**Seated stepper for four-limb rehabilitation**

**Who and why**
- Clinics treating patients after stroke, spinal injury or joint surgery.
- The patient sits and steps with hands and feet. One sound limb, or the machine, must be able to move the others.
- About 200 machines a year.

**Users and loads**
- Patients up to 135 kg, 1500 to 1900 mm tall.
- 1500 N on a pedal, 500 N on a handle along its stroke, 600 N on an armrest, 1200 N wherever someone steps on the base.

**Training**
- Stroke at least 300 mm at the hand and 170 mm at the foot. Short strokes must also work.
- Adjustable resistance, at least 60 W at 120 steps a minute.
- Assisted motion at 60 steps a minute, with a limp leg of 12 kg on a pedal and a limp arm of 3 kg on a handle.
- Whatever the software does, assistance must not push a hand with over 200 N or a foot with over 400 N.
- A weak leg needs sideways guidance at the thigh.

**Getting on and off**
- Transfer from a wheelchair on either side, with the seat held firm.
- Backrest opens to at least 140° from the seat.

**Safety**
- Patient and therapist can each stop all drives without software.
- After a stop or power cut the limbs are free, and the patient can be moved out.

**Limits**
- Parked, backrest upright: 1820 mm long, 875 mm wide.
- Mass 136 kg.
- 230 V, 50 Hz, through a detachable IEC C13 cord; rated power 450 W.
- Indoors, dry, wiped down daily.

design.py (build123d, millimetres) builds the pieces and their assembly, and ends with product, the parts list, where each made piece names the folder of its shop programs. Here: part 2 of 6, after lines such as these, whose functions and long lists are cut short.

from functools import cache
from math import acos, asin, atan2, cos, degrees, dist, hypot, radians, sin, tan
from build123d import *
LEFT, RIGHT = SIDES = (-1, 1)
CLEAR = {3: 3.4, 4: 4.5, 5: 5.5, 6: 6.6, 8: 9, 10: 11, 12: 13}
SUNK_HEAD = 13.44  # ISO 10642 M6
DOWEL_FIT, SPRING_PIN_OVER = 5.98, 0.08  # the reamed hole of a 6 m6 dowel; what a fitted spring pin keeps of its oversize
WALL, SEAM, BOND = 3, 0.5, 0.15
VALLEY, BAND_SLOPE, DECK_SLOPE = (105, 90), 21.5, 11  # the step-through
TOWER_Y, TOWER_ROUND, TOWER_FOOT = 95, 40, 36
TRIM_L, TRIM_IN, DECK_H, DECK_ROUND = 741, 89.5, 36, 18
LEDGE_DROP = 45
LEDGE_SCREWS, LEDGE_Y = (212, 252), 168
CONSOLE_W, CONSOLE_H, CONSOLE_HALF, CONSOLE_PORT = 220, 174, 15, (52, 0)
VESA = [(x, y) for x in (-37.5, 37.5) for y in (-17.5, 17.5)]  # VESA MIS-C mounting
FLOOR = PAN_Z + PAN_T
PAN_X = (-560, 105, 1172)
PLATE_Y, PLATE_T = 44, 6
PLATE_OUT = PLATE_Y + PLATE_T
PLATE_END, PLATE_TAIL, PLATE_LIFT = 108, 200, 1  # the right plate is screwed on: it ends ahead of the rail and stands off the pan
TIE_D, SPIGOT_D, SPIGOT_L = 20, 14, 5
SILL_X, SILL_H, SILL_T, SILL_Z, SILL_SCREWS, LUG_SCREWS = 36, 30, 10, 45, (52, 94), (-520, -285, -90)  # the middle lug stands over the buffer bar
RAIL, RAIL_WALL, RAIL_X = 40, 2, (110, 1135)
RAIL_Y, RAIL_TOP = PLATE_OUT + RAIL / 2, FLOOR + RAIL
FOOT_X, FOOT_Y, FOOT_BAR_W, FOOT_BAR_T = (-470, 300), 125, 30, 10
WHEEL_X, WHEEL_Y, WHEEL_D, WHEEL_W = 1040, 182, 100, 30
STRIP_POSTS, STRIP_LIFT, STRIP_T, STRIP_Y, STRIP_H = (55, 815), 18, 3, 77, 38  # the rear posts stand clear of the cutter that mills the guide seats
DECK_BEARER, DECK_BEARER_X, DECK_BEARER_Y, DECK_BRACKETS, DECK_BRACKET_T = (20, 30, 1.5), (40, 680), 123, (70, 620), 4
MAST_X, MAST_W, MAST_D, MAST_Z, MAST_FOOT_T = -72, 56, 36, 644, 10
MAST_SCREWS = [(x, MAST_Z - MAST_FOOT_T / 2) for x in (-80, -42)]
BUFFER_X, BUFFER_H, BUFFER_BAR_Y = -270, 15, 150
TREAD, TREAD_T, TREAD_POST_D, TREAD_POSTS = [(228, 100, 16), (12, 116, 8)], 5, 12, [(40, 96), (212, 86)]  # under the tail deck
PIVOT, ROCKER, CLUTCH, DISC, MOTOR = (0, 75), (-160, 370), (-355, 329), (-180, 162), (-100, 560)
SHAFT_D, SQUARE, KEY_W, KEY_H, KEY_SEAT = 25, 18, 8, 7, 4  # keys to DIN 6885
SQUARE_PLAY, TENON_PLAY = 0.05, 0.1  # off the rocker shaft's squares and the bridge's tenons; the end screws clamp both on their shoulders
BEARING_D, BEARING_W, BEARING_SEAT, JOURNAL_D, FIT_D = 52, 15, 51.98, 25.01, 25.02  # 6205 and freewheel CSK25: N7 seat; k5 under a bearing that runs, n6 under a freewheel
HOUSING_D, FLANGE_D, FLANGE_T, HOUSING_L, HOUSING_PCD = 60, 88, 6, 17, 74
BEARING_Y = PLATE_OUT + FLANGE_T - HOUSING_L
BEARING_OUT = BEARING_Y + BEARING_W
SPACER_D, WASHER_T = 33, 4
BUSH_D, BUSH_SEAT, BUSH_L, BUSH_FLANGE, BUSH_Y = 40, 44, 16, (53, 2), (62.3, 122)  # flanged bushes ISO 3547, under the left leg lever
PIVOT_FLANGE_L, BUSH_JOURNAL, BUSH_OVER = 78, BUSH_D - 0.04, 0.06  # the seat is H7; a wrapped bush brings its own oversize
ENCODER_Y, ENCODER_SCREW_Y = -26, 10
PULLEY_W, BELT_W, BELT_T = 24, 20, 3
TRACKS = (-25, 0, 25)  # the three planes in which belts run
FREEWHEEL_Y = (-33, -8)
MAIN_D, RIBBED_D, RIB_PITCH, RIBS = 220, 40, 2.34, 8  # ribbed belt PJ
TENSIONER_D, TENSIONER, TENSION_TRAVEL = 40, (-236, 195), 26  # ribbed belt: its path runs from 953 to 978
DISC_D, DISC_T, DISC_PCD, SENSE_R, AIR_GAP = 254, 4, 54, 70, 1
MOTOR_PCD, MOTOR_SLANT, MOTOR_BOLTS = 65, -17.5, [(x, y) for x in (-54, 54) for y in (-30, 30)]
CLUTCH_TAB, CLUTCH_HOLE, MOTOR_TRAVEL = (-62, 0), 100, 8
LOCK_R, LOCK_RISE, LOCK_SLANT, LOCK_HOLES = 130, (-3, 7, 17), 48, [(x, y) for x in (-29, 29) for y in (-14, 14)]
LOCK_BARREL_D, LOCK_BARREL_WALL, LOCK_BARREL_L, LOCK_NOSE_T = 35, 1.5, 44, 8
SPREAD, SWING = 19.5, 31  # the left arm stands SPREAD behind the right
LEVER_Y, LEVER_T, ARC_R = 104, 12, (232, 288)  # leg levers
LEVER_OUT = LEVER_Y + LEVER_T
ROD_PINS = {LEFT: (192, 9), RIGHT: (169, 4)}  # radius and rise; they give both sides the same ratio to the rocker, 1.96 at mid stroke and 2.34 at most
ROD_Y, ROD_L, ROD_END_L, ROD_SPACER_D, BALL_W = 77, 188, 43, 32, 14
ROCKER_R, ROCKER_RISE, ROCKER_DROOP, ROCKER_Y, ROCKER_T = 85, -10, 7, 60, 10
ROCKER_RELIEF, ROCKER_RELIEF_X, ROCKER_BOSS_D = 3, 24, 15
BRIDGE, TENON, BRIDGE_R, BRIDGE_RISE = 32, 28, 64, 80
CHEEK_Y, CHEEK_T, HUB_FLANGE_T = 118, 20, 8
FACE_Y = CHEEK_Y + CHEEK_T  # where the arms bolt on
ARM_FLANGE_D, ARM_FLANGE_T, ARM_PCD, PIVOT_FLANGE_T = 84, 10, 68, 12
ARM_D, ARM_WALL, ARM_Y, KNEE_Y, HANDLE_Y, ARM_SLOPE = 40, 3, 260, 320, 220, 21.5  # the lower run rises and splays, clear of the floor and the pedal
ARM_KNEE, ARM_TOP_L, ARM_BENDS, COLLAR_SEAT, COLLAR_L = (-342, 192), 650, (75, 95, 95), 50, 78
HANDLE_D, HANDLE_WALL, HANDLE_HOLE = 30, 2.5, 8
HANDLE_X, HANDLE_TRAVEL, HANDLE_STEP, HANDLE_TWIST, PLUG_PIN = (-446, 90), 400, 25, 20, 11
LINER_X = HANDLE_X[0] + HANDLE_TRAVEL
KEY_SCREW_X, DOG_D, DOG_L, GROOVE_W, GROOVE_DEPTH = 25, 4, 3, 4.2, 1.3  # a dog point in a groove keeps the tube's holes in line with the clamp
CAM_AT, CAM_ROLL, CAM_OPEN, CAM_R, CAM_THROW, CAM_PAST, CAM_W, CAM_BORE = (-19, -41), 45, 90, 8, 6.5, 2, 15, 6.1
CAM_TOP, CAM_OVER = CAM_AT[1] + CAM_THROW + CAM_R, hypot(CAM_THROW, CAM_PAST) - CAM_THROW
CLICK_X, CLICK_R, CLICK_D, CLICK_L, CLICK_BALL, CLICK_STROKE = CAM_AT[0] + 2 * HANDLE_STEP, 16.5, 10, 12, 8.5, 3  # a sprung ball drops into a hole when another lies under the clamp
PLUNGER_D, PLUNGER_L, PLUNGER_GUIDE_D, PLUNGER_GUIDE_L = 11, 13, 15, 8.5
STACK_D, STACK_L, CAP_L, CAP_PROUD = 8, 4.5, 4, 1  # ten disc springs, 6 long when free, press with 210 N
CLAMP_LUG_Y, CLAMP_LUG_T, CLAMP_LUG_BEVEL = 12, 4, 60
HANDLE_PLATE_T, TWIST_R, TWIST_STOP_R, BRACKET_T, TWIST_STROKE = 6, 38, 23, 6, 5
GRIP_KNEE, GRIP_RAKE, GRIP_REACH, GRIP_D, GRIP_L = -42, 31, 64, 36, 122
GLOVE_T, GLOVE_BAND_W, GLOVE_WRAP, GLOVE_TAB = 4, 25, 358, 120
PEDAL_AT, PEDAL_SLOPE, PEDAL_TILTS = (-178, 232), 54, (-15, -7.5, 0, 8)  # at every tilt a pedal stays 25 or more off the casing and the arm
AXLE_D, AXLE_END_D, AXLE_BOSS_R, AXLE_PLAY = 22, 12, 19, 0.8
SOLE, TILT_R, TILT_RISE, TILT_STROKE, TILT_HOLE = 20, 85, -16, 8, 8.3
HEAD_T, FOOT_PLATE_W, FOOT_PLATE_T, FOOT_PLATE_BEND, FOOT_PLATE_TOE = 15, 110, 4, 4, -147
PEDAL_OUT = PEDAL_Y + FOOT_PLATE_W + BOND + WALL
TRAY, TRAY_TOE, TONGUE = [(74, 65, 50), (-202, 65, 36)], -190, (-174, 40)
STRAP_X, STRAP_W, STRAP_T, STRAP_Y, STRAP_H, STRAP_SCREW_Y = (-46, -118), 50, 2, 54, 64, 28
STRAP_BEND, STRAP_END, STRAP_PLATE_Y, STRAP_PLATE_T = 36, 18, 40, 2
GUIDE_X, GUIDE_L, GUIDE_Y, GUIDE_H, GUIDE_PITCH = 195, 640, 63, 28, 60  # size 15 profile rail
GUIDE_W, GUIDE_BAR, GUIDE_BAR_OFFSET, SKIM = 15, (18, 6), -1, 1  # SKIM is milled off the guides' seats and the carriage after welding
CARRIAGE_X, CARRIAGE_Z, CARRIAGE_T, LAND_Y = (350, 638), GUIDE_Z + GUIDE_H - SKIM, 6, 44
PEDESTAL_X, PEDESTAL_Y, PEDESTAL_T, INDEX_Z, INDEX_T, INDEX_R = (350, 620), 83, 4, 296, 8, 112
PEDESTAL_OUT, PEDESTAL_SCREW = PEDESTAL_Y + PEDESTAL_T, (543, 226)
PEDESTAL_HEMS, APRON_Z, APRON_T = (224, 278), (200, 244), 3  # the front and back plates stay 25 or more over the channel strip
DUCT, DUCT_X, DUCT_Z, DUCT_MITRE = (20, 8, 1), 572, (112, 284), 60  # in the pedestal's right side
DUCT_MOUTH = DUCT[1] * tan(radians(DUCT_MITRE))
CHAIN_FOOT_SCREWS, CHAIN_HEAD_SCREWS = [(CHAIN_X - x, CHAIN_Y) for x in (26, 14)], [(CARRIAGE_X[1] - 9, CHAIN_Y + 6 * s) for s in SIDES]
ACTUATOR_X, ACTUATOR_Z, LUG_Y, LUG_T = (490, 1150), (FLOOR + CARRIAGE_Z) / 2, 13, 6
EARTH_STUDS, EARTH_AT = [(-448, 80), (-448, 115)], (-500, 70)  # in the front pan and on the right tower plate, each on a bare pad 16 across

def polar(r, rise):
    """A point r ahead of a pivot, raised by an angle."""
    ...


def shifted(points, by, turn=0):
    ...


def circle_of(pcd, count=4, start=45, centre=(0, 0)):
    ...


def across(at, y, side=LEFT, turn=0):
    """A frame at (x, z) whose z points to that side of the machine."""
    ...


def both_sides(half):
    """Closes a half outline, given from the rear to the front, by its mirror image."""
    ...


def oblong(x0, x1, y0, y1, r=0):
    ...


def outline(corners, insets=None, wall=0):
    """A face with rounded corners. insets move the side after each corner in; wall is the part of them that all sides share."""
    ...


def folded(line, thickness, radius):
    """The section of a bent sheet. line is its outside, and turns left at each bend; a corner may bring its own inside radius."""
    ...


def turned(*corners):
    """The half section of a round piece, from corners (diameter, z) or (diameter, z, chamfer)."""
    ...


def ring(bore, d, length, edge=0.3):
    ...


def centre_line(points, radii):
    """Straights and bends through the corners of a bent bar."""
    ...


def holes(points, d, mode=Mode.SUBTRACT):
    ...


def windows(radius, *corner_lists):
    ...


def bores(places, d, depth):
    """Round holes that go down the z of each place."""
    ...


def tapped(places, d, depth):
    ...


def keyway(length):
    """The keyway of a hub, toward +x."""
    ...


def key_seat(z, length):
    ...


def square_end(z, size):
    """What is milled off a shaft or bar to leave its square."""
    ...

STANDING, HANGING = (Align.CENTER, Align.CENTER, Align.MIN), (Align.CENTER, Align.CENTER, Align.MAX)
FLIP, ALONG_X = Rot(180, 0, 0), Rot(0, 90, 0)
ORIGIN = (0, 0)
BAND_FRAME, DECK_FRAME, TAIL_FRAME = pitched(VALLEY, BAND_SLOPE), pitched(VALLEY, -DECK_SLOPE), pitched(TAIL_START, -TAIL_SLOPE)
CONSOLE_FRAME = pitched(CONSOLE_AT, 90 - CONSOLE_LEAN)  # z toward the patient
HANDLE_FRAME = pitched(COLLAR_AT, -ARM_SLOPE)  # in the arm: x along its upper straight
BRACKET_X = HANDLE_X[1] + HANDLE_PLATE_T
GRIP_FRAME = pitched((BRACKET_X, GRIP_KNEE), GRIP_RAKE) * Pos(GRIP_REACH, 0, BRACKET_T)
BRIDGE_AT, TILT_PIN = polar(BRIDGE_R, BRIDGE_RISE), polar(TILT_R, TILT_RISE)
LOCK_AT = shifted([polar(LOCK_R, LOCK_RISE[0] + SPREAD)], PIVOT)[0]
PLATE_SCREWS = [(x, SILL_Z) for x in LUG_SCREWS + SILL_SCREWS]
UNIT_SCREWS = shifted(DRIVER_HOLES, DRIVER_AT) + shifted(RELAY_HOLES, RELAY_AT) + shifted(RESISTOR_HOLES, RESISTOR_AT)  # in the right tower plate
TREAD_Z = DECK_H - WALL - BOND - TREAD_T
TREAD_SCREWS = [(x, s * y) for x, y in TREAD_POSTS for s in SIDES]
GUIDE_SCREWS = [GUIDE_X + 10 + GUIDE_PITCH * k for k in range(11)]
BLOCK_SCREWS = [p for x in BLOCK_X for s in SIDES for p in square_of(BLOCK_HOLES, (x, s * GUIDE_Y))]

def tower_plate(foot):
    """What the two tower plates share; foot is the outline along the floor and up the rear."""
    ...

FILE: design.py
def make_right_tower_plate():
    """Goes on over the finished drive, and comes off again to change a belt."""
    with BuildPart() as plate:
        with BuildSketch():
            add(tower_plate([(PLATE_END, FLOOR + PLATE_LIFT), (PLATE_END, 73, 4)]))
            windows(15, [(-290, 325), (-222, 325), (-228, 448), (-290, 430)], [(-404, 388), (-312, 388), (-312, 436), (-366, 446)])
            holes([MOTOR], CLUTCH_HOLE)
            with Locations(TENSIONER):
                SlotCenterToCenter(TENSION_TRAVEL, 12.2, rotation=90, mode=Mode.SUBTRACT)
            with Locations(*shifted([CLUTCH_TAB], MOTOR)):
                SlotCenterToCenter(MOTOR_TRAVEL, CLEAR[6], rotation=90 + MOTOR_SLANT, mode=Mode.SUBTRACT)
            holes(PLATE_SCREWS, CLEAR[10])
            holes(MAST_SCREWS, CLEAR[5])
            holes(shifted(LOCK_HOLES, LOCK_AT, LOCK_SLANT), 6)
            holes([LOCK_AT], 12)
            holes([EARTH_AT], 5)
            holes(UNIT_SCREWS, 4)
        extrude(amount=PLATE_T)
    return plate.part


def make_tie():
    """Its spigots, in reamed holes, put the two plates' bearings in line. The left end is welded, the right one screwed."""
    end, spigot = PLATE_Y + SPIGOT_L, SPIGOT_D - 0.04
    with BuildPart() as tie:
        revolve(turned((0, -end), (spigot, -end, 1), (spigot, -PLATE_Y), (TIE_D, -PLATE_Y, 0.3), (TIE_D, PLATE_Y, 0.3), (spigot, PLATE_Y), (spigot, end, 1), (0, end)))
        tapped([Pos(0, 0, end)], 8, 20)
    return tie.part


def make_sill():
    """Welded to the pans and the right rail; the right tower plate is screwed into its step."""
    with BuildPart() as sill:
        with BuildSketch(Plane.YZ.offset(SILL_X)):
            Rectangle(SILL_H, SILL_T + PLATE_T)
        extrude(amount=PLATE_TAIL - SILL_X)
        block(SILL_X, RAIL_X[0], -SILL_H, SILL_H, (SILL_T - PLATE_T) / 2, SILL_T, mode=Mode.SUBTRACT)
        bores([Pos(x, FLOOR + SILL_H / 2 - SILL_Z, SILL_T) for x in SILL_SCREWS], 10, 2 * SILL_T)
    return sill.part


def make_plate_lug():
    """Welded to the pan; the right tower plate is screwed to it."""
    with BuildPart() as lug:
        with BuildSketch():
            add(outline([(-18, FLOOR - SILL_Z), (18, FLOOR - SILL_Z), (12, 13, 10), (-12, 13, 10)]))
            holes([ORIGIN], 10)
        extrude(amount=SILL_T)
    return lug.part


def make_cover_post():
    length = TOWER_Y - WALL - PLATE_OUT
    with BuildPart() as post:
        Cylinder(6, length, align=STANDING)
        tapped([Pos(0, 0, length)], 5, 10)
    return post.part


def box_section(x):
    with BuildSketch(Plane.YZ.offset(x)) as section:
        RectangleRounded(RAIL, RAIL, 4)
        RectangleRounded(RAIL - 2 * RAIL_WALL, RAIL - 2 * RAIL_WALL, 2, mode=Mode.SUBTRACT)
    return section.sketch


def make_rail(side):
    with BuildPart() as rail:
        extrude(box_section(RAIL_X[0]), RAIL_X[1] - RAIL_X[0])
        bores([Pos(x, side * (GUIDE_Y - RAIL_Y), RAIL / 2) for x in GUIDE_SCREWS], CLEAR[6], 4)
        bores([across((WHEEL_X, WHEEL_D / 2 - FLOOR - RAIL / 2), -RAIL / 2)], 20, RAIL)
    return rail.part


def make_left_rail():
    return make_rail(LEFT)


def make_right_rail():
    return make_rail(RIGHT)


def make_flat_bar(section, span, places, thread):
    with BuildPart() as bar:
        with BuildSketch(Plane.YZ.offset(span[0])):
            Rectangle(*section)
        extrude(amount=span[1] - span[0])
        bores([Pos(x, 0, section[1] / 2) for x in places], thread, section[1])
    return bar.part


def make_foot_bar():
    return make_flat_bar((FOOT_BAR_W, FOOT_BAR_T), (-FOOT_Y - 20, FOOT_Y + 20), (-FOOT_Y, FOOT_Y), 10)


def make_buffer_bar():
    """Across the pan's underside; takes a lever's blow from its buffer to the pan's flanges, the left tower plate and the right plate's middle lug."""
    return make_flat_bar((FOOT_BAR_W, FOOT_BAR_T), (-BUFFER_BAR_Y, BUFFER_BAR_Y), [s * (LEVER_Y + LEVER_T / 2) for s in SIDES], 6)


def make_nut_bar():
    """Welded on top of a rail. Both are then milled in one set-up, to a seat and an edge for the guide, and tapped, before the posts and the tower go on."""
    width, height = GUIDE_BAR
    with BuildPart() as bar:
        with BuildSketch(Plane.YZ.offset(GUIDE_X)):
            Rectangle(width, height)
        extrude(amount=GUIDE_L)
        block(GUIDE_X, GUIDE_X + GUIDE_L, -GUIDE_BAR_OFFSET - GUIDE_W / 2, width, height / 2 - SKIM, height, mode=Mode.SUBTRACT)
        bores([Pos(x, -GUIDE_BAR_OFFSET, height / 2) for x in GUIDE_SCREWS], 4, height)
    return bar.part


DECK_BEARER_Z = DECK_H - WALL - BOND - DECK_BEARER[1] / 2


def make_deck_bearer():
    """Inside a deck trim; carries whoever steps on it."""
    width, height, wall = DECK_BEARER
    with BuildPart() as bearer:
        with BuildSketch(Plane.YZ.offset(DECK_BEARER_X[0])):
            RectangleRounded(width, height, 2 * wall)
            RectangleRounded(width - 2 * wall, height - 2 * wall, wall, mode=Mode.SUBTRACT)
        extrude(amount=DECK_BEARER_X[1] - DECK_BEARER_X[0])
    return bearer.part


def make_deck_bracket(x):
    """From a rail's side up to the deck bearer."""
    rail, top = RAIL_Y + RAIL / 2, DECK_BEARER_Z - DECK_BEARER[1] / 2
    low = round((FLOOR + 3 - (DECK_FRAME * Pos(x, 0, 0)).position.Z) / cos(radians(DECK_SLOPE)))
    with BuildPart() as bracket:
        extrude(outline([(rail, low), (rail + 18, low, 4), (DECK_BEARER_Y + 12, low + 38, 10), (DECK_BEARER_Y + 12, top), (DECK_BEARER_Y - 12, top), (rail + 10, low + 44, 10), (rail, low + 36)]), DECK_BRACKET_T)
    return bracket.part


def make_front_deck_bracket():
    return make_deck_bracket(DECK_BRACKETS[0])


def make_rear_deck_bracket():
    return make_deck_bracket(DECK_BRACKETS[1])


def make_wheel_axle():
    with BuildPart() as axle:
        Cylinder(10, WHEEL_Y - PLATE_OUT, align=HANGING)
        tapped([Pos()], 10, 22)
    return axle.part


def make_tail_bracket():
    """Stands on posts on both rails and reaches under the tail's ledge; drawn in the ledge's frame."""
    x0, x1 = LEDGE_SCREWS
    with BuildPart() as bracket:
        with BuildSketch():
            add(outline(oblong(x0 - 12, x1 + 10, -LEDGE_Y - 8, LEDGE_Y + 8, 6)))
            holes([(x, s * LEDGE_Y) for x in LEDGE_SCREWS for s in SIDES], 5)
            windows(8, *(oblong(x0 + 2, x1 - 4, *span) for span in ((-155, -98), (-52, 52), (98, 155))))
        extrude(amount=PLATE_T)
    return bracket.part


def make_post(frame, thread, d=16, foot=Pos(0, 0, RAIL_TOP), depth=10):
    """A round post that hangs from a sloping frame's origin, cut to stand on a rail or another foot."""
    with BuildPart() as post:
        Cylinder(d / 2, 300, align=HANGING)
        split(bisect_by=Plane(frame.inverse() * foot))
        if thread:
            tapped([Pos()], thread, depth)
    return post.part


STRIP_SEATS = [DECK_FRAME * Pos(x, 0, STRIP_LIFT) for x in STRIP_POSTS]
LEDGE_SEAT = TAIL_FRAME * Pos(0, 0, -LEDGE_DROP - WALL - PLATE_T)
TAIL_POST = LEDGE_SEAT * Pos(sum(LEDGE_SCREWS) / 2, 0, 0)
TREAD_SEATS = [TAIL_FRAME * Pos(*p, TREAD_Z) for p in TREAD_SCREWS]


def make_front_strip_post():
    return make_post(STRIP_SEATS[0], 5)


def make_rear_strip_post():
    return make_post(STRIP_SEATS[1], 5)


def make_tail_post():
    return make_post(TAIL_POST, None)


def make_front_tread_post():
    return make_post(TREAD_SEATS[0], 6, TREAD_POST_D, Pos(0, 0, FLOOR), 14)


def make_rear_tread_post():
    return make_post(TREAD_SEATS[2], 6, TREAD_POST_D, LEDGE_SEAT * Pos(0, 0, PLATE_T), 14)


def make_tail_tread():
    """Right under the tail deck's skin; carries whoever steps on it."""
    sink = (SUNK_HEAD - CLEAR[6]) / 2
    with BuildPart() as tread:
        with BuildSketch():
            add(outline(both_sides(TREAD)))
            holes(TREAD_SCREWS, CLEAR[6])
        extrude(amount=TREAD_T)
        with Locations(*(Pos(*p, TREAD_T) for p in TREAD_SCREWS)):
            Cone(CLEAR[6] / 2, SUNK_HEAD / 2, sink, align=HANGING, mode=Mode.SUBTRACT)
    return tread.part


def make_channel_strip():
    """Spans the carriage's way; its flanges carry a foot, and are cut down over the carriage at the front."""
    with BuildPart() as strip:
        extrude(Plane.YZ.offset(12) * folded([(STRIP_Y, -STRIP_H), (STRIP_Y, STRIP_T), (-STRIP_Y, STRIP_T), (-STRIP_Y, -STRIP_H)], STRIP_T, 3), STRIP_POSTS[1])
        extrude(Plane.XZ * outline([(0, -14), (97, -14), (228, -STRIP_H - 1), (0, -STRIP_H - 1)]), STRIP_Y, both=True, mode=Mode.SUBTRACT)
        bores([Pos(x, s * GUIDE_Y, STRIP_T) for x in STRIP_POSTS for s in SIDES], CLEAR[5], STRIP_T)
    return strip.part


def make_mast_foot():
    with BuildPart() as foot:
        with BuildSketch():
            add(outline(oblong(MAST_X - 16, MAST_X + MAST_D + 6, -PLATE_Y, PLATE_Y)))
            holes([(MAST_X + MAST_D / 2, 0)], 20)
        extrude(amount=MAST_FOOT_T)
        tapped([across((x, MAST_FOOT_T / 2), PLATE_Y, RIGHT) for x, _ in MAST_SCREWS], 5, 12)
    return foot.part


def make_mast():
    rear, half = MAST_X + MAST_D, MAST_W / 2
    with BuildPart() as mast:
        extrude(Plane.XY.offset(MAST_Z) * folded([(rear, half), (MAST_X, half), (MAST_X, -half), (rear, -half)], 3, 3), 185)
        split(bisect_by=Plane(CONSOLE_FRAME).offset(-CONSOLE_HALF - 3), keep=Keep.BOTTOM)
        bores([Pos(MAST_X + 3, y, 786.5) * ALONG_X for _, y in VESA[:2]], 9, 3)  # for the console screws
    return mast.part


def make_mast_cover():
    """Shuts the mast's channel, and with it the way into the tower."""
    with BuildPart() as cover:
        Box(84, MAST_W - 6, 3, align=(Align.MIN, Align.CENTER, Align.MIN))
    return cover.part


def make_anchor_plate():
    """Under the pan; takes the actuator's thrust to the rails."""
    with BuildPart() as plate:
        extrude(outline(oblong(RAIL_X[1] - 35, PAN_X[2], -RAIL_Y, RAIL_Y, 6)), PLATE_T)
    return plate.part


def make_console_plate():
    with BuildPart() as plate:
        with BuildSketch():
            add(outline(oblong(-46, 76, -MAST_W / 2, MAST_W / 2, 8)))
            holes(VESA, CLEAR[4])
            holes([CONSOLE_PORT], 16)
        extrude(amount=3)
    return plate.part


def make_actuator_lug():
    with BuildPart() as lug:
        with BuildSketch():
            add(outline([(-20, FLOOR - ACTUATOR_Z), (20, FLOOR - ACTUATOR_Z), (14, 15, 12), (-14, 15, 12)]))
            holes([ORIGIN], 10.3)
        extrude(amount=LUG_T)
    return lug.part


# ---------------------------------------------------------------- Pivot, linkage and resistance drive

def make_housing(seat, depth):
    """z = 0 is the flange's seat; the barrel passes through the plate."""
    mouth = FLANGE_T - HOUSING_L
    with BuildPart() as housing:
        revolve(turned((seat, mouth, 0.5), (HOUSING_D, mouth, 1), (HOUSING_D, 0), (FLANGE_D, 0, 0.5), (FLANGE_D, FLANGE_T, 0.5), (44, FLANGE_T, 0.3), (44, mouth + depth), (seat, mouth + depth)))
        bores([Pos(*p, FLANGE_T) for p in circle_of(HOUSING_PCD)], CLEAR[6], FLANGE_T)
    return housing.part


def make_bearing_housing():
    return make_housing(BEARING_SEAT, BEARING_W)


def make_floating_housing():
    """On the right plate: its ring slides, and takes up the frame's width."""
    return make_housing(BEARING_D + 0.02, BEARING_W + 0.6)


def shaft_section(z0, z1, d=SHAFT_D, edge=1):
    return turned((0, z0), (d, z0, edge), (d, z1, edge), (0, z1))


# Shafts lie with z toward the machine's right. Keys: middle, length.
PIVOT_KEY, ROCKER_KEY, PULLEY_KEY = (85, 56), (0, 70), (TRACKS[2], 22)
PIVOT_ENDS = (0.5 - FACE_Y, CHEEK_Y + BEARING_W - 0.5)
ARM_KEY_L = 70
ARM_KEY_SEAT = (PIVOT_ENDS[0] + (ARM_KEY_L - KEY_W) / 2, ARM_KEY_L + KEY_W)  # open at the shaft's end, where its key goes in
ROCKER_END, PULLEY_END = ROCKER_Y + ROCKER_T - 0.5, BEARING_OUT - 0.5


def make_pivot_shaft():
    with BuildPart() as shaft:
        revolve(shaft_section(*PIVOT_ENDS))
        for seat in (PIVOT_KEY, ARM_KEY_SEAT):
            extrude(key_seat(*seat), KEY_SEAT, mode=Mode.SUBTRACT)
        tapped([Pos(0, 0, PIVOT_ENDS[0]) * FLIP, Pos(0, 0, PIVOT_ENDS[1])], 8, 20)
    return shaft.part


def make_rocker_shaft():
    with BuildPart() as shaft:
        revolve(shaft_section(-ROCKER_END, ROCKER_END))
        for z in (ROCKER_Y, -ROCKER_Y - ROCKER_T):
            extrude(square_end(z, SQUARE - SQUARE_PLAY), ROCKER_T, mode=Mode.SUBTRACT)
        extrude(key_seat(*ROCKER_KEY), KEY_SEAT, mode=Mode.SUBTRACT)
        tapped([Pos(0, 0, ROCKER_END), FLIP * Pos(0, 0, ROCKER_END)], 8, 20)
    return shaft.part


def make_pulley_shaft():
    """Carries the freewheels, and a second one the brake disc. It is drawn into its rings by the thread in its end."""
    with BuildPart() as shaft:
        revolve(shaft_section(-PULLEY_END, PULLEY_END, JOURNAL_D))
        Cylinder(FIT_D / 2, 2 * BEARING_Y - 2)
        extrude(key_seat(*PULLEY_KEY), KEY_SEAT, mode=Mode.SUBTRACT)
        tapped([Pos(0, 0, PULLEY_END), FLIP * Pos(0, 0, PULLEY_END)], 8, 20)
    return shaft.part


def make_spacer(length, bore=SHAFT_D + 0.2, d=SPACER_D):
    with BuildPart() as spacer:
        revolve(ring(bore, d, length))
    return spacer.part


def make_short_spacer():
    return make_spacer(ROCKER_Y - BEARING_OUT)


def make_lever_spacer():
    """Its collar takes the thrust of the left leg lever's inner bush."""
    bore, length = SHAFT_D + 0.2, FACE_Y - PIVOT_FLANGE_L - BEARING_OUT
    with BuildPart() as spacer:
        revolve(turned((bore, 0, 0.5), (SPACER_D, 0, 0.3), (SPACER_D, 2.5), (BUSH_FLANGE[0], 2.5, 0.3), (BUSH_FLANGE[0], length, 0.3), (bore, length, 0.5)))
    return spacer.part


def make_middle_spacer():
    """Carries the encoder's ring; a set screw keeps its zero on the shaft."""
    with BuildPart() as spacer:
        add(make_spacer(2 * BEARING_Y))
        bores([Pos(SPACER_D / 2, 0, BEARING_Y - ENCODER_SCREW_Y) * ALONG_X], 5, SPACER_D / 2)
    return spacer.part


def make_freewheel_spacer():
    return make_spacer(FREEWHEEL_Y[1] - FREEWHEEL_Y[0] - BEARING_W)


def make_rod_spacer():
    length = LEVER_Y - ROD_Y - BALL_W / 2
    with BuildPart() as spacer:
        revolve(turned((10.2, 0, 0.3), (16, 0), (ROD_SPACER_D, length - 6), (ROD_SPACER_D, length, 0.3), (10.2, length, 0.3)))
    return spacer.part


def make_disc(bore, d, thickness):
    with BuildPart() as disc:
        with BuildSketch():
            Circle(d / 2)
            holes([ORIGIN], bore)
        extrude(amount=thickness)
    return disc.part


def make_thrust_ring():
    return make_disc(SHAFT_D + 0.3, SPACER_D, 2)


def make_end_washer():
    return make_disc(CLEAR[8], SPACER_D, WASHER_T)


def make_bridge_washer():
    return make_disc(CLEAR[10], 38, WASHER_T)


def pivot_flange_section(journal=BUSH_JOURNAL):
    bore = SHAFT_D + 0.02
    return turned((bore, 0, 0.5), (ARM_FLANGE_D, 0, 0.5), (ARM_FLANGE_D, PIVOT_FLANGE_T, 0.5), (journal, PIVOT_FLANGE_T), (journal, PIVOT_FLANGE_L, 1 + (journal - BUSH_JOURNAL) / 2), (bore, PIVOT_FLANGE_L, 0.5))


def make_pivot_flange():
    """The left arm's hub: keyed to the shaft over its whole length, and ground outside as the journal of the left leg lever."""
    with BuildPart() as flange:
        revolve(pivot_flange_section())
        keyway(PIVOT_FLANGE_L)
        bores([Pos(*p, PIVOT_FLANGE_T) for p in circle_of(ARM_PCD)], 8, PIVOT_FLANGE_T)
        bores([Pos(*p, PIVOT_FLANGE_T) for p in circle_of(ARM_PCD, 2, 0)], DOWEL_FIT, PIVOT_FLANGE_T)
    return flange.part


def make_lever_sleeve():
    """The left leg lever's hub; its two bushes take the pedal's tilting moment."""
    bore, end = BUSH_SEAT, BUSH_Y[1]
    with BuildPart() as sleeve:
        revolve(turned((bore, BUSH_Y[0], 0.8), (54, BUSH_Y[0], 1), (54, LEVER_Y - 10), (HOUSING_D, LEVER_Y - 2), (HOUSING_D, LEVER_OUT), (FLANGE_D, LEVER_OUT, 0.5), (FLANGE_D, end, 0.5), (bore, end, 0.8)))
        bores([Pos(*p, end) for p in circle_of(HOUSING_PCD)], CLEAR[6], end - LEVER_OUT)
    return sleeve.part


def make_lever_hub():
    seat = LEVER_Y - HUB_FLANGE_T
    with BuildPart() as hub:
        revolve(turned((SHAFT_D + 0.02, BEARING_OUT, 0.5), (37, BEARING_OUT, 1.5), (37, 61), (44, 61, 1), (44, seat), (FLANGE_D, seat, 0.5), (FLANGE_D, LEVER_Y, 0.5),
                       (HOUSING_D, LEVER_Y), (HOUSING_D, LEVER_OUT, 1), (SHAFT_D + 0.02, LEVER_OUT, 0.5)))
        keyway(LEVER_OUT)
        bores([Pos(*p, LEVER_Y) for p in circle_of(HOUSING_PCD)], CLEAR[6], HUB_FLANGE_T)
        bores([Pos(*p, LEVER_Y) for p in circle_of(HOUSING_PCD, 2, 0)], DOWEL_FIT, HUB_FLANGE_T)
    return hub.part


def leg_lever(side):
    """A spoke inside the base, and an arc about the pivot that passes the band's slot and ends in the pedal axle's boss."""
    inner, outer = ARC_R
    with BuildSketch() as lever:
        with BuildLine():
            Polyline(polar(inner, 14), (-135, 56), (-112, 55), (-46, 20), ORIGIN, (0, -42), (-110, -24), polar(outer, 0))
            RadiusArc(polar(outer, 0), polar(outer, 56), outer)
            Line(polar(outer, 56), polar(inner, 55))
            RadiusArc(polar(inner, 55), polar(inner, 14), -inner)
        make_face()
        Circle(FLANGE_D / 2)
        fillet([v for v in lever.vertices() if v.X < -100], 8)
        holes([PEDAL_AT], 2 * AXLE_BOSS_R, Mode.ADD)
        holes([ORIGIN], HOUSING_D + 0.2)
        holes(circle_of(HOUSING_PCD), 6)
        holes([polar(*ROD_PINS[side])], 10)
        holes([PEDAL_AT], AXLE_D)
    return lever.sketch


def yoke_ear():
    """The ear that takes the bridge's tenon."""
    with BuildSketch() as ear:
        add(outline([(-32, -26), (-32, 26), (-BRIDGE_R - 26, 26, 12), (-BRIDGE_R - 26, -26, 12)]))
        with Locations((-BRIDGE_R, 0)):
            Rectangle(TENON, TENON, mode=Mode.SUBTRACT)
    return ear.sketch.rotate(Axis.Z, -BRIDGE_RISE)


def make_left_leg_lever():
    with BuildPart() as lever:
        with BuildSketch():
            add(leg_lever(LEFT))
            add(yoke_ear())
            holes(circle_of(HOUSING_PCD), 6)
        extrude(amount=LEVER_T)
    return lever.part


def make_right_leg_lever():
    with BuildPart() as lever:
        with BuildSketch():
            add(leg_lever(RIGHT))
            holes([polar(LOCK_R, rise) for rise in LOCK_RISE], 13)  # boarding lock
            holes(circle_of(HOUSING_PCD, 2, 0), DOWEL_FIT)
        extrude(amount=LEVER_T)
    return lever.part


def make_lock_flange():
    with BuildPart() as flange:
        with BuildSketch():
            RectangleRounded(76, 46, 8)
            holes(LOCK_HOLES, CLEAR[6])
            holes([ORIGIN], LOCK_BARREL_D + 0.2)
        extrude(amount=PLATE_T)
    return flange.part


def make_lock_barrel():
    return make_disc(LOCK_BARREL_D - 2 * LOCK_BARREL_WALL, LOCK_BARREL_D, LOCK_BARREL_L)


def make_lock_nose():
    """Bears the lock pin next to the lever, so that the solenoid takes little side load."""
    return make_disc(12.1, LOCK_BARREL_D, LOCK_NOSE_T)


TENONS = [(0.5 - LEVER_OUT, -LEVER_Y), (FACE_Y - 0.5, CHEEK_Y)]  # end and shoulder


def make_bridge():
    """Its tenons end short, so that the screws clamp the left leg lever and the cheek on its shoulders."""
    (left, _), (right, _) = TENONS
    with BuildPart() as bridge:
        with BuildSketch(Plane.XY.offset(left)):
            Rectangle(BRIDGE, BRIDGE)
        extrude(amount=right - left)
        for end, shoulder in TENONS:
            extrude(square_end(shoulder, TENON - TENON_PLAY), end - shoulder, mode=Mode.SUBTRACT)
        tapped([Pos(0, 0, right), Pos(0, 0, left) * FLIP], 10, 24)
    return bridge.part


def make_cheek():
    with BuildPart() as cheek:
        with BuildSketch():
            Circle(FLANGE_D / 2)
            add(yoke_ear())
            holes([ORIGIN], 44)
            holes(circle_of(ARM_PCD, 4, 45 + SPREAD), 8)
            holes(circle_of(ARM_PCD, 2, SPREAD), DOWEL_FIT)
        extrude(amount=CHEEK_T)
        bores([Pos(0, 0, CHEEK_T)], BEARING_SEAT, BEARING_W)
        chamfer([e for e in cheek.edges().filter_by(GeomType.CIRCLE).group_by(Axis.Z)[-1] if abs(e.radius - BEARING_SEAT / 2) < 0.01], 0.5)
    return cheek.part


def make_rocker_arm():
    with BuildPart() as arm:
        with BuildSketch():
            add(outline([(-24, -26, 22), (ROCKER_R + 14, -13, 13), (ROCKER_R + 14, 13, 13), (-24, 26, 22)]))
            Rectangle(SQUARE, SQUARE, rotation=-ROCKER_DROOP, mode=Mode.SUBTRACT)
            holes([(ROCKER_R, 0)], 10)
        extrude(amount=ROCKER_T)
        with BuildSketch(Plane.XY.offset(ROCKER_T)):  # room for the rod end's shank and collar
            add(outline(oblong(ROCKER_RELIEF_X, 2 * ROCKER_R, -30, 30)))
            holes([(ROCKER_R, 0)], ROCKER_BOSS_D)
        extrude(amount=-ROCKER_RELIEF, mode=Mode.SUBTRACT)
    return arm.part


def make_coupling_rod():
    with BuildPart() as rod:
        Cylinder(5, ROD_L)
    return rod.part


def pulley_windows():
    with BuildSketch() as windows:
        Circle(MAIN_D / 2 - 12)
        Circle(32, mode=Mode.SUBTRACT)
        for turn in (0, 60, 120):
            Rectangle(MAIN_D, 12, rotation=turn, mode=Mode.SUBTRACT)
        fillet(windows.vertices(), 8)
    return windows.sketch


def make_main_pulley():
    with BuildPart() as pulley:
        revolve(ring(FIT_D + 0.02, MAIN_D, PULLEY_W, 0.5))
        extrude(pulley_windows(), PULLEY_W, mode=Mode.SUBTRACT)
        keyway(PULLEY_W)
    return pulley.part


RIB_Z = [TRACKS[2] + RIB_PITCH * (k - (RIBS - 1) / 2) for k in range(RIBS)]
RIB_DEPTH, RIB_ROOT, RIB_ANGLE = 2, 0.5, 40


def disc_hub_section():
    end, bore = BEARING_Y - 2, FIT_D + 0.02
    return turned((bore, -end, 0.5), (36, -end, 0.5), (36, -12), (68, -12, 0.5), (68, -DISC_T / 2, 0.3), (RIBBED_D, -DISC_T / 2), (RIBBED_D, end, 0.5), (bore, end, 0.5))


def make_disc_hub():
    mouth = RIB_ROOT / 2 + RIB_DEPTH * tan(radians(RIB_ANGLE / 2))
    root = RIBBED_D - 2 * RIB_DEPTH
    with BuildPart() as hub:
        revolve(disc_hub_section())
        for z in RIB_Z:
            revolve(turned((RIBBED_D, z - mouth), (RIBBED_D, z + mouth), (root, z + RIB_ROOT / 2), (root, z - RIB_ROOT / 2)), mode=Mode.SUBTRACT)
        keyway(BEARING_Y)
        bores([Pos(*p, 0) for p in circle_of(DISC_PCD)], 6, 12)
    return hub.part


def make_brake_disc():
    with BuildPart() as disc:
        with BuildSketch():
            Circle(DISC_D / 2)
            holes([ORIGIN], RIBBED_D + 0.2)
            holes(circle_of(DISC_PCD), CLEAR[6])
            holes(circle_of(2 * SENSE_R, 6, 30), 14)  # counted by the speed sensor
        extrude(amount=DISC_T)
    return disc.part


def make_motor_plate():
    with BuildPart() as plate:
        with BuildSketch():
            RectangleRounded(130, 92, 10)
            with Locations(*MOTOR_BOLTS):
                SlotCenterToCenter(MOTOR_TRAVEL, CLEAR[6], rotation=90, mode=Mode.SUBTRACT)  # belt tension
            holes(circle_of(MOTOR_PCD), CLEAR[6])
            holes([ORIGIN], 40.2)
        extrude(amount=PLATE_T)
    return plate.part


# ---------------------------------------------------------------- Arms and handles

def arm_corners(side):
    apex, end = ((HANDLE_FRAME * Pos(x, side * HANDLE_Y, 0)).position for x in (-ARM_TOP_L, COLLAR_SEAT))
    return [(0, side * (FACE_Y + 4), 0), (0, side * ARM_Y, 0), (ARM_KNEE[0], side * KNEE_Y, ARM_KNEE[1]), apex, end]

def make_arm(side):
    corners, underside = arm_corners(side), HANDLE_FRAME * Pos(0, side * HANDLE_Y, 0) * Rot(side * CAM_ROLL, 0, 0) * Pos(0, 0, -ARM_D / 2) * FLIP
    with BuildPart() as arm:
        with BuildSketch(Plane(corners[0], z_dir=(0, side, 0))):
            Circle(ARM_D / 2)
            Circle(ARM_D / 2 - ARM_WALL, mode=Mode.SUBTRACT)
        sweep(path=centre_line(corners, ARM_BENDS))
        bores([underside * Pos(CAM_AT[0], 0, 0)], PLUNGER_GUIDE_D, 8)
        bores([underside * Pos(CLICK_X, 0, 0)], CLICK_D + 0.3, 8)
        bores([underside * Pos(KEY_SCREW_X, 0, -ARM_D) * FLIP], 6, 8)
    return arm.part


def make_left_arm():
    return make_arm(LEFT)


def make_right_arm():
    return make_arm(RIGHT)


def make_arm_flange():
    """Inside the base"""
    with BuildPart() as flange:
        with BuildSketch():
            Circle(ARM_FLANGE_D / 2)
            Rectangle(ARM_FLANGE_D, ARM_PCD, mode=Mode.INTERSECT)
            holes([ORIGIN], ARM_D + 0.2)
            holes(circle_of(ARM_PCD), CLEAR[8])
            holes(circle_of(ARM_PCD, 2, 0), 6.2)
        extrude(amount=ARM_FLANGE_T)
    return flange.part


def make_collar():
    with BuildPart() as collar:
        with BuildSketch(Plane.XZ):
            with BuildLine():
                seat, bore = ARM_D / 2 + 0.15, HANDLE_D / 2 + 0.15
                Polyline((25, 0), (seat + 0.5, 0), (seat, 0.5), (seat, COLLAR_SEAT), (bore, COLLAR_SEAT), (bore, COLLAR_L), (21, COLLAR_L))
                ThreePointArc((21, COLLAR_L), (29, 32), (25, 0))
            make_face()
        revolve()
        bores([Pos(30, 0, CLICK_X) * ALONG_X], CLICK_D, 12)
        bores([Pos(-30, 0, KEY_SCREW_X) * ALONG_X * FLIP], 6.2, 12)
    return collar.part


def make_liner():
    """Guides the handle tube and stops its travel"""
    with BuildPart() as liner:
        with BuildSketch(Plane.XY.offset(LINER_X)):
            Circle(ARM_D / 2 - ARM_WALL - 0.1)
            holes([ORIGIN], HANDLE_D + 0.4)
        extrude(amount=COLLAR_SEAT - LINER_X)
        bores([Pos(ARM_D / 2, 0, CAM_AT[0]) * ALONG_X], PLUNGER_D + 2, 10)
        bores([Pos(ARM_D / 2, 0, CLICK_X) * ALONG_X], CLICK_D + 0.3, 10)
        bores([Pos(-ARM_D / 2, 0, KEY_SCREW_X) * ALONG_X * FLIP], GROOVE_W, 10)
    return liner.part


def make_guide_plug():
    """On the handle tube's inner end"""
    d, spigot = ARM_D - 2 * ARM_WALL - 0.4, HANDLE_D - 2 * HANDLE_WALL - 0.3
    with BuildPart() as plug:
        revolve(turned((10, -15), (d, -15, 1), (d, 0), (spigot, 0), (spigot, 2 * PLUG_PIN, 1), (10, 2 * PLUG_PIN)))
        bores([Pos(HANDLE_D / 2, 0, PLUG_PIN) * ALONG_X], 4, HANDLE_D)
    return plug.part


def handle_groove():
    ends = (KEY_SCREW_X - HANDLE_TRAVEL - 1, KEY_SCREW_X + HANDLE_X[1] - COLLAR_L + 1)
    with BuildSketch(Plane.YZ.offset(GROOVE_DEPTH - HANDLE_D / 2)) as groove:
        with Locations((0, sum(ends) / 2 - HANDLE_X[0])):
            SlotCenterToCenter(ends[1] - ends[0], GROOVE_W, rotation=90)
    return groove.sketch


def make_handle_tube():
    with BuildPart() as tube:
        with BuildSketch():
            Circle(HANDLE_D / 2)
            holes([ORIGIN], HANDLE_D - 2 * HANDLE_WALL)
        extrude(amount=HANDLE_X[1] - HANDLE_X[0])
        row = range(CAM_AT[0] - HANDLE_TRAVEL, CLICK_X + 1, HANDLE_STEP)
        bores([Pos(HANDLE_D / 2, 0, x - HANDLE_X[0]) * ALONG_X for x in row], HANDLE_HOLE, 5)  # for the clamp's plunger and the ball
        bores([across((0, PLUG_PIN), -HANDLE_D / 2)], 4, HANDLE_D)
        extrude(handle_groove(), -GROOVE_DEPTH - 1, mode=Mode.SUBTRACT)
    return tube.part


def make_handle_plate():
    with BuildPart() as plate:
        with BuildSketch():
            add(outline([(20, -19, 18), (20, 19, 18), (-TWIST_R - 11, 24, 12), (-TWIST_R - 11, -24, 12)]))
            holes([ORIGIN], 6)
            holes([polar(TWIST_R, 0)], 8)
            holes([polar(TWIST_STOP_R, 0)], DOWEL_FIT)
        extrude(amount=HANDLE_PLATE_T)
    return plate.part


def make_grip_bracket():
    knee, face = (BRACKET_X, GRIP_KNEE), Pos(BRACKET_X + BRACKET_T, 0, 0) * ALONG_X
    with BuildPart() as bracket:
        extrude(Plane.XZ * folded([(BRACKET_X, TWIST_R + 12), knee, *shifted([(GRIP_REACH + 16, 0)], knee, -GRIP_RAKE)], BRACKET_T, 9), 20, both=True)
        fillet([e for e in bracket.edges().filter_by(GeomType.LINE) if abs(e.length - BRACKET_T) < 0.01], 10)
        bores([face], 10.2, BRACKET_T)
        bores([face * Pos(*polar(TWIST_R, HANDLE_TWIST * k / 2)) for k in range(-2, 3)], 4.3, BRACKET_T)  # for the index pin
        with BuildSketch(Plane(face)):
            SlotArc(Edge.make_three_point_arc(*(polar(TWIST_STOP_R, HANDLE_TWIST * k) for k in (-1, 0, 1))), 6.4)  # for the stop pin
        extrude(amount=-BRACKET_T, mode=Mode.SUBTRACT)
        bores([GRIP_FRAME], CLEAR[10], BRACKET_T)
    return bracket.part


def make_twist_bush():
    """The pivot screw tightens on it, and leaves the bracket free to turn"""
    return make_spacer(BRACKET_T + 0.4, 6.5, 10.1)


def make_grip_core():
    with BuildPart() as core:
        revolve(turned((0, 0), (25, 0, 1), (25, GRIP_L), (GRIP_D - 2, GRIP_L), (GRIP_D - 2, GRIP_L + 32), (0, GRIP_L + 32)))
        fillet(core.edges().sort_by(Axis.Z)[-1], 10)
        tapped([FLIP], 10, 24)
    return core.part


def make_wrap(d, angle):
    with BuildPart() as band:
        revolve(turned((d, 0), (d + 2 * STRAP_T, 0), (d + 2 * STRAP_T, GLOVE_BAND_W), (d, GLOVE_BAND_W)), revolution_arc=angle)
    return band.part


def make_glove_band():
    """The glove's strap of loop tape, wound round the grip."""
    return make_wrap(GRIP_D, GLOVE_WRAP)


def make_glove_tab():
    """Hook tape, sewn to one end of the band and pressed on the other"""
    return make_wrap(GRIP_D + 2 * STRAP_T, GLOVE_TAB)


def make_glove():
    """Neoprene hand wrap, hanging folded round the grip; its two tails close round the wrist by hook and loop."""
    half = GRIP_D / 2 + STRAP_T + GLOVE_T
    with BuildPart() as glove:
        extrude(folded([(-140, -half), (0, -half), (0, half), (-140, half)], GLOVE_T, GRIP_D / 2 - 1), 200, both=True)
        flap = [(5, 0), (-24, 0), (-32, 18, 10), (-56, 28, 10), (-66, 62, 12), (-90, 64, 14), (-104, 5, 40), (-126, -80, 10), (-100, -102, 20), (-76, -102, 6), (-30, -172, 3), (-24, -132), (5, -132)]
        extrude(Plane.XZ * outline(flap), 30, both=True, mode=Mode.INTERSECT)
    return glove.part


def make_clamp_lug():
    """Its bevelled edge lies on the arm's wall."""
    bevel = radians(CLAMP_LUG_BEVEL)
    top = -CAM_AT[1] - (ARM_D / 2 - CLAMP_LUG_Y * cos(bevel)) / sin(bevel)
    with BuildPart() as lug:
        with BuildSketch():
            add(outline([(-12, top), (-9, -9, 8), (9, -9, 8), (12, top)]))
            holes([ORIGIN], DOWEL_FIT)
        extrude(amount=CLAMP_LUG_T)
        split(bisect_by=Plane((0, top, 0), z_dir=(0, sin(bevel), cos(bevel))), keep=Keep.BOTTOM)
    return lug.part


def clamp_lever_outline():
    """From its pin: an eccentric that shuts past centre, a nose that ends its opening, and a handle whose tip lands on the arm."""
    x0, x1, top, wall = CAM_PAST - CAM_R, CAM_PAST + CAM_R, CAM_THROW + CAM_R, -CAM_AT[1] - ARM_D / 2
    return outline([(x1, top, CAM_R), (x1, -7, 3.5), (wall, -10, 1.5), (wall, -14, 1.5), (8, -17, 10), (-44, -15, 100), (-104, -24, 20), (-115, wall, 4), (-96, wall, 4), (-90, -5, 7), (x0, 0, 3.5), (x0, top, CAM_R)])


def make_clamp_lever():
    with BuildPart() as lever:
        extrude(clamp_lever_outline(), CAM_W)
        bores([Pos(0, 0, CAM_W)], CAM_BORE, CAM_W)
    return lever.part


def make_plunger_guide():
    """Welded into the arm's wall, between the lugs"""
    return make_spacer(PLUNGER_GUIDE_L, PLUNGER_D + 0.2, PLUNGER_GUIDE_D - 0.1)


def make_clamp_plunger():
    """The springs in its cup press its 60 degree cone into a hole of the handle tube; set free, the cone rides out of it"""
    seat, slope, cup = -HANDLE_D / 2 - CAM_TOP - CAP_PROUD, 2 * tan(radians(30)), STACK_L + CAP_L - CAP_PROUD
    with BuildPart() as plunger:
        revolve(turned((0, cup), (STACK_D + 0.2, cup), (STACK_D + 0.2, 0), (PLUNGER_D, 0, 0.3), (PLUNGER_D, seat - (PLUNGER_D - HANDLE_HOLE) / slope), (HANDLE_HOLE - (PLUNGER_L - seat) * slope, PLUNGER_L), (0, PLUNGER_L)))
    return plunger.part


def make_plunger_cap():
    """Between the eccentric and the springs"""
    with BuildPart() as cap:
        revolve(shaft_section(0, CAP_L, STACK_D, 0.3))
    return cap.part


# ---------------------------------------------------------------- Pedals

def make_pedal_head():
    """Lap-welded on the leg lever's outer face; it holds the pedal off the tower, and has the holes for its index pin"""
    with BuildPart() as head:
        with BuildSketch():
            add(outline([(36, -3, 6), (36, 14, 6), (-1, 19.5, AXLE_BOSS_R), (-101, -7, 6), (-82, -58, 8), (-38, -26, 40), (4, -19.5, AXLE_BOSS_R)]))
            holes([ORIGIN], AXLE_D)
            holes([polar(TILT_R, TILT_RISE + tilt) for tilt in PEDAL_TILTS], TILT_HOLE)
        extrude(amount=HEAD_T)
    return head.part


def make_pedal_axle():
    """Welded only in the bevel at the lever's inner face, where it isn't bent."""
    d, shoulder, length = AXLE_D - 0.1, LEVER_T + HEAD_T + FOOT_PLATE_W, PEDAL_OUT + AXLE_PLAY - LEVER_Y
    with BuildPart() as axle:
        revolve(turned((0, 0), (d, 0, 3), (d, shoulder, 0.5), (AXLE_END_D, shoulder), (AXLE_END_D, length, 0.3), (0, length)))
        tapped([Pos(0, 0, length)], 6, 14)
    return axle.part


def make_foot_plate():
    half = FOOT_PLATE_W / 2
    flat = half - FOOT_PLATE_BEND - FOOT_PLATE_T
    with BuildPart() as plate:
        extrude(Plane.YZ * folded([(half, -70), (half, SOLE), (-half, SOLE), (-half, -70)], FOOT_PLATE_T, FOOT_PLATE_BEND), 160, both=True)
        with BuildSketch(Plane.XZ):
            add(outline([(FOOT_PLATE_TOE, 30), (FOOT_PLATE_TOE, -11, 8), (-94, -39, 20), (6, -18.5, 20), (34, 1, 6), (34, 30)]))
            holes([ORIGIN], AXLE_D)
            holes([TILT_PIN], 17)  # for the index plunger
        extrude(amount=half, both=True, mode=Mode.INTERSECT)
        with BuildSketch(Plane.XY.offset(SOLE)):  # the tongue under the tray's toe; its roots are rounded out to the bends
            add(outline(both_sides([(0, flat), (FOOT_PLATE_TOE, flat), (FOOT_PLATE_TOE, TONGUE[1], flat - TONGUE[1]), (*TONGUE, 20)])))
        extrude(amount=-FOOT_PLATE_T)
        bores([Pos(x, s * STRAP_SCREW_Y, SOLE) for x in STRAP_X for s in SIDES], CLEAR[5], FOOT_PLATE_T)
    return plate.part


def make_half_strap(inset):
    """It starts right across the tray's floor, sewn to its fellow and clamped; it goes over the foot, and its other end is free."""
    y, top, r = STRAP_Y - inset, STRAP_H - inset, STRAP_BEND - inset
    with BuildPart() as strap:
        extrude(Plane.YZ * folded([(-STRAP_PLATE_Y, inset), (y, inset), (y, top, r), (-y, top, r), (-y, STRAP_END)], STRAP_T, 10), STRAP_W / 2, both=True)
        bores([Pos(0, s * STRAP_SCREW_Y, inset + STRAP_T) for s in SIDES], CLEAR[5], STRAP_T)
    return strap.part


def make_strap_plate():
    """Squeezes both tapes on the tray over their whole width; its two studs are pressed in flush"""
    with BuildPart() as plate:
        with BuildSketch():
            RectangleRounded(STRAP_W, 2 * STRAP_PLATE_Y, 4)
            holes([(0, s * STRAP_SCREW_Y) for s in SIDES], 5)
        extrude(amount=STRAP_PLATE_T)
    return plate.part


def make_foot_strap():
    """Loop tape, from the tray's outer side."""
    return make_half_strap(STRAP_T)


def make_strap_flap():
    """Hook tape, from the tray's inner side; it is pulled tight over the foot strap and pressed on."""
    return make_half_strap(0)


def make_strap_tail():
    """The free end of the instep flap, by which it is pulled tight and opened."""
    with BuildPart() as tail:
        extrude(outline([(-15, -12, 6), (15, -12, 6), (12, 95, 250), (48, 172, 14), (21, 185, 14), (-18, 101, 280)]), STRAP_T)
    return tail.part


# ---------------------------------------------------------------- Seat

def make_carriage_plate():
    """Under the channel strip"""
    with BuildPart() as plate:
        with BuildSketch():
            add(outline(oblong(*CARRIAGE_X, -PEDESTAL_OUT, PEDESTAL_OUT, 2)))
            holes(BLOCK_SCREWS, CLEAR[4])
            holes(CHAIN_HEAD_SCREWS, 3)
            windows(10, oblong(368, 455, -38, 38), oblong(522, 616, -38, 38))
        extrude(amount=CARRIAGE_T)
        for s in SIDES:  # the blocks' lands
            block(*CARRIAGE_X, s * LAND_Y, s * PEDESTAL_OUT, 0, SKIM, mode=Mode.SUBTRACT)
    return plate.part


def make_pedestal_side(side):
    with BuildPart() as plate:
        with BuildSketch():
            add(outline(oblong(*PEDESTAL_X, CARRIAGE_Z + CARRIAGE_T, INDEX_Z)))
            holes([PEDESTAL_SCREW], 4)
            if side == RIGHT:
                windows(0, oblong(DUCT_X - DUCT[0] / 2, DUCT_X + DUCT[0] / 2, *DUCT_Z))
        extrude(amount=PEDESTAL_T)
    return plate.part


def make_left_pedestal_side():
    return make_pedestal_side(LEFT)


def make_right_pedestal_side():
    return make_pedestal_side(RIGHT)


def make_cable_duct():
    """Flat tube, welded flush into the pedestal's right side with its mouths inward; the seat's cables pass the channel strip in it"""
    (width, depth, wall), (low, high) = DUCT, DUCT_Z
    with BuildPart() as duct:
        with BuildSketch(Plane.XY.offset(low)):
            RectangleRounded(width, depth, 1.5 * wall)
            RectangleRounded(width - 2 * wall, depth - 2 * wall, 0.5 * wall, mode=Mode.SUBTRACT)
        extrude(amount=high - low)
        extrude(Plane.YZ * outline([(depth / 2, low), (depth / 2, high), (-depth / 2, high - DUCT_MOUTH), (-depth / 2, low + DUCT_MOUTH)]), width, both=True, mode=Mode.INTERSECT)
    return duct.part


def make_pedestal_end(height, thickness=PEDESTAL_T):
    with BuildPart() as plate:
        extrude(outline(oblong(0, height, -PEDESTAL_Y, PEDESTAL_Y)), thickness)
    return plate.part


def make_pedestal_front():
    return make_pedestal_end(INDEX_Z - PEDESTAL_HEMS[0])
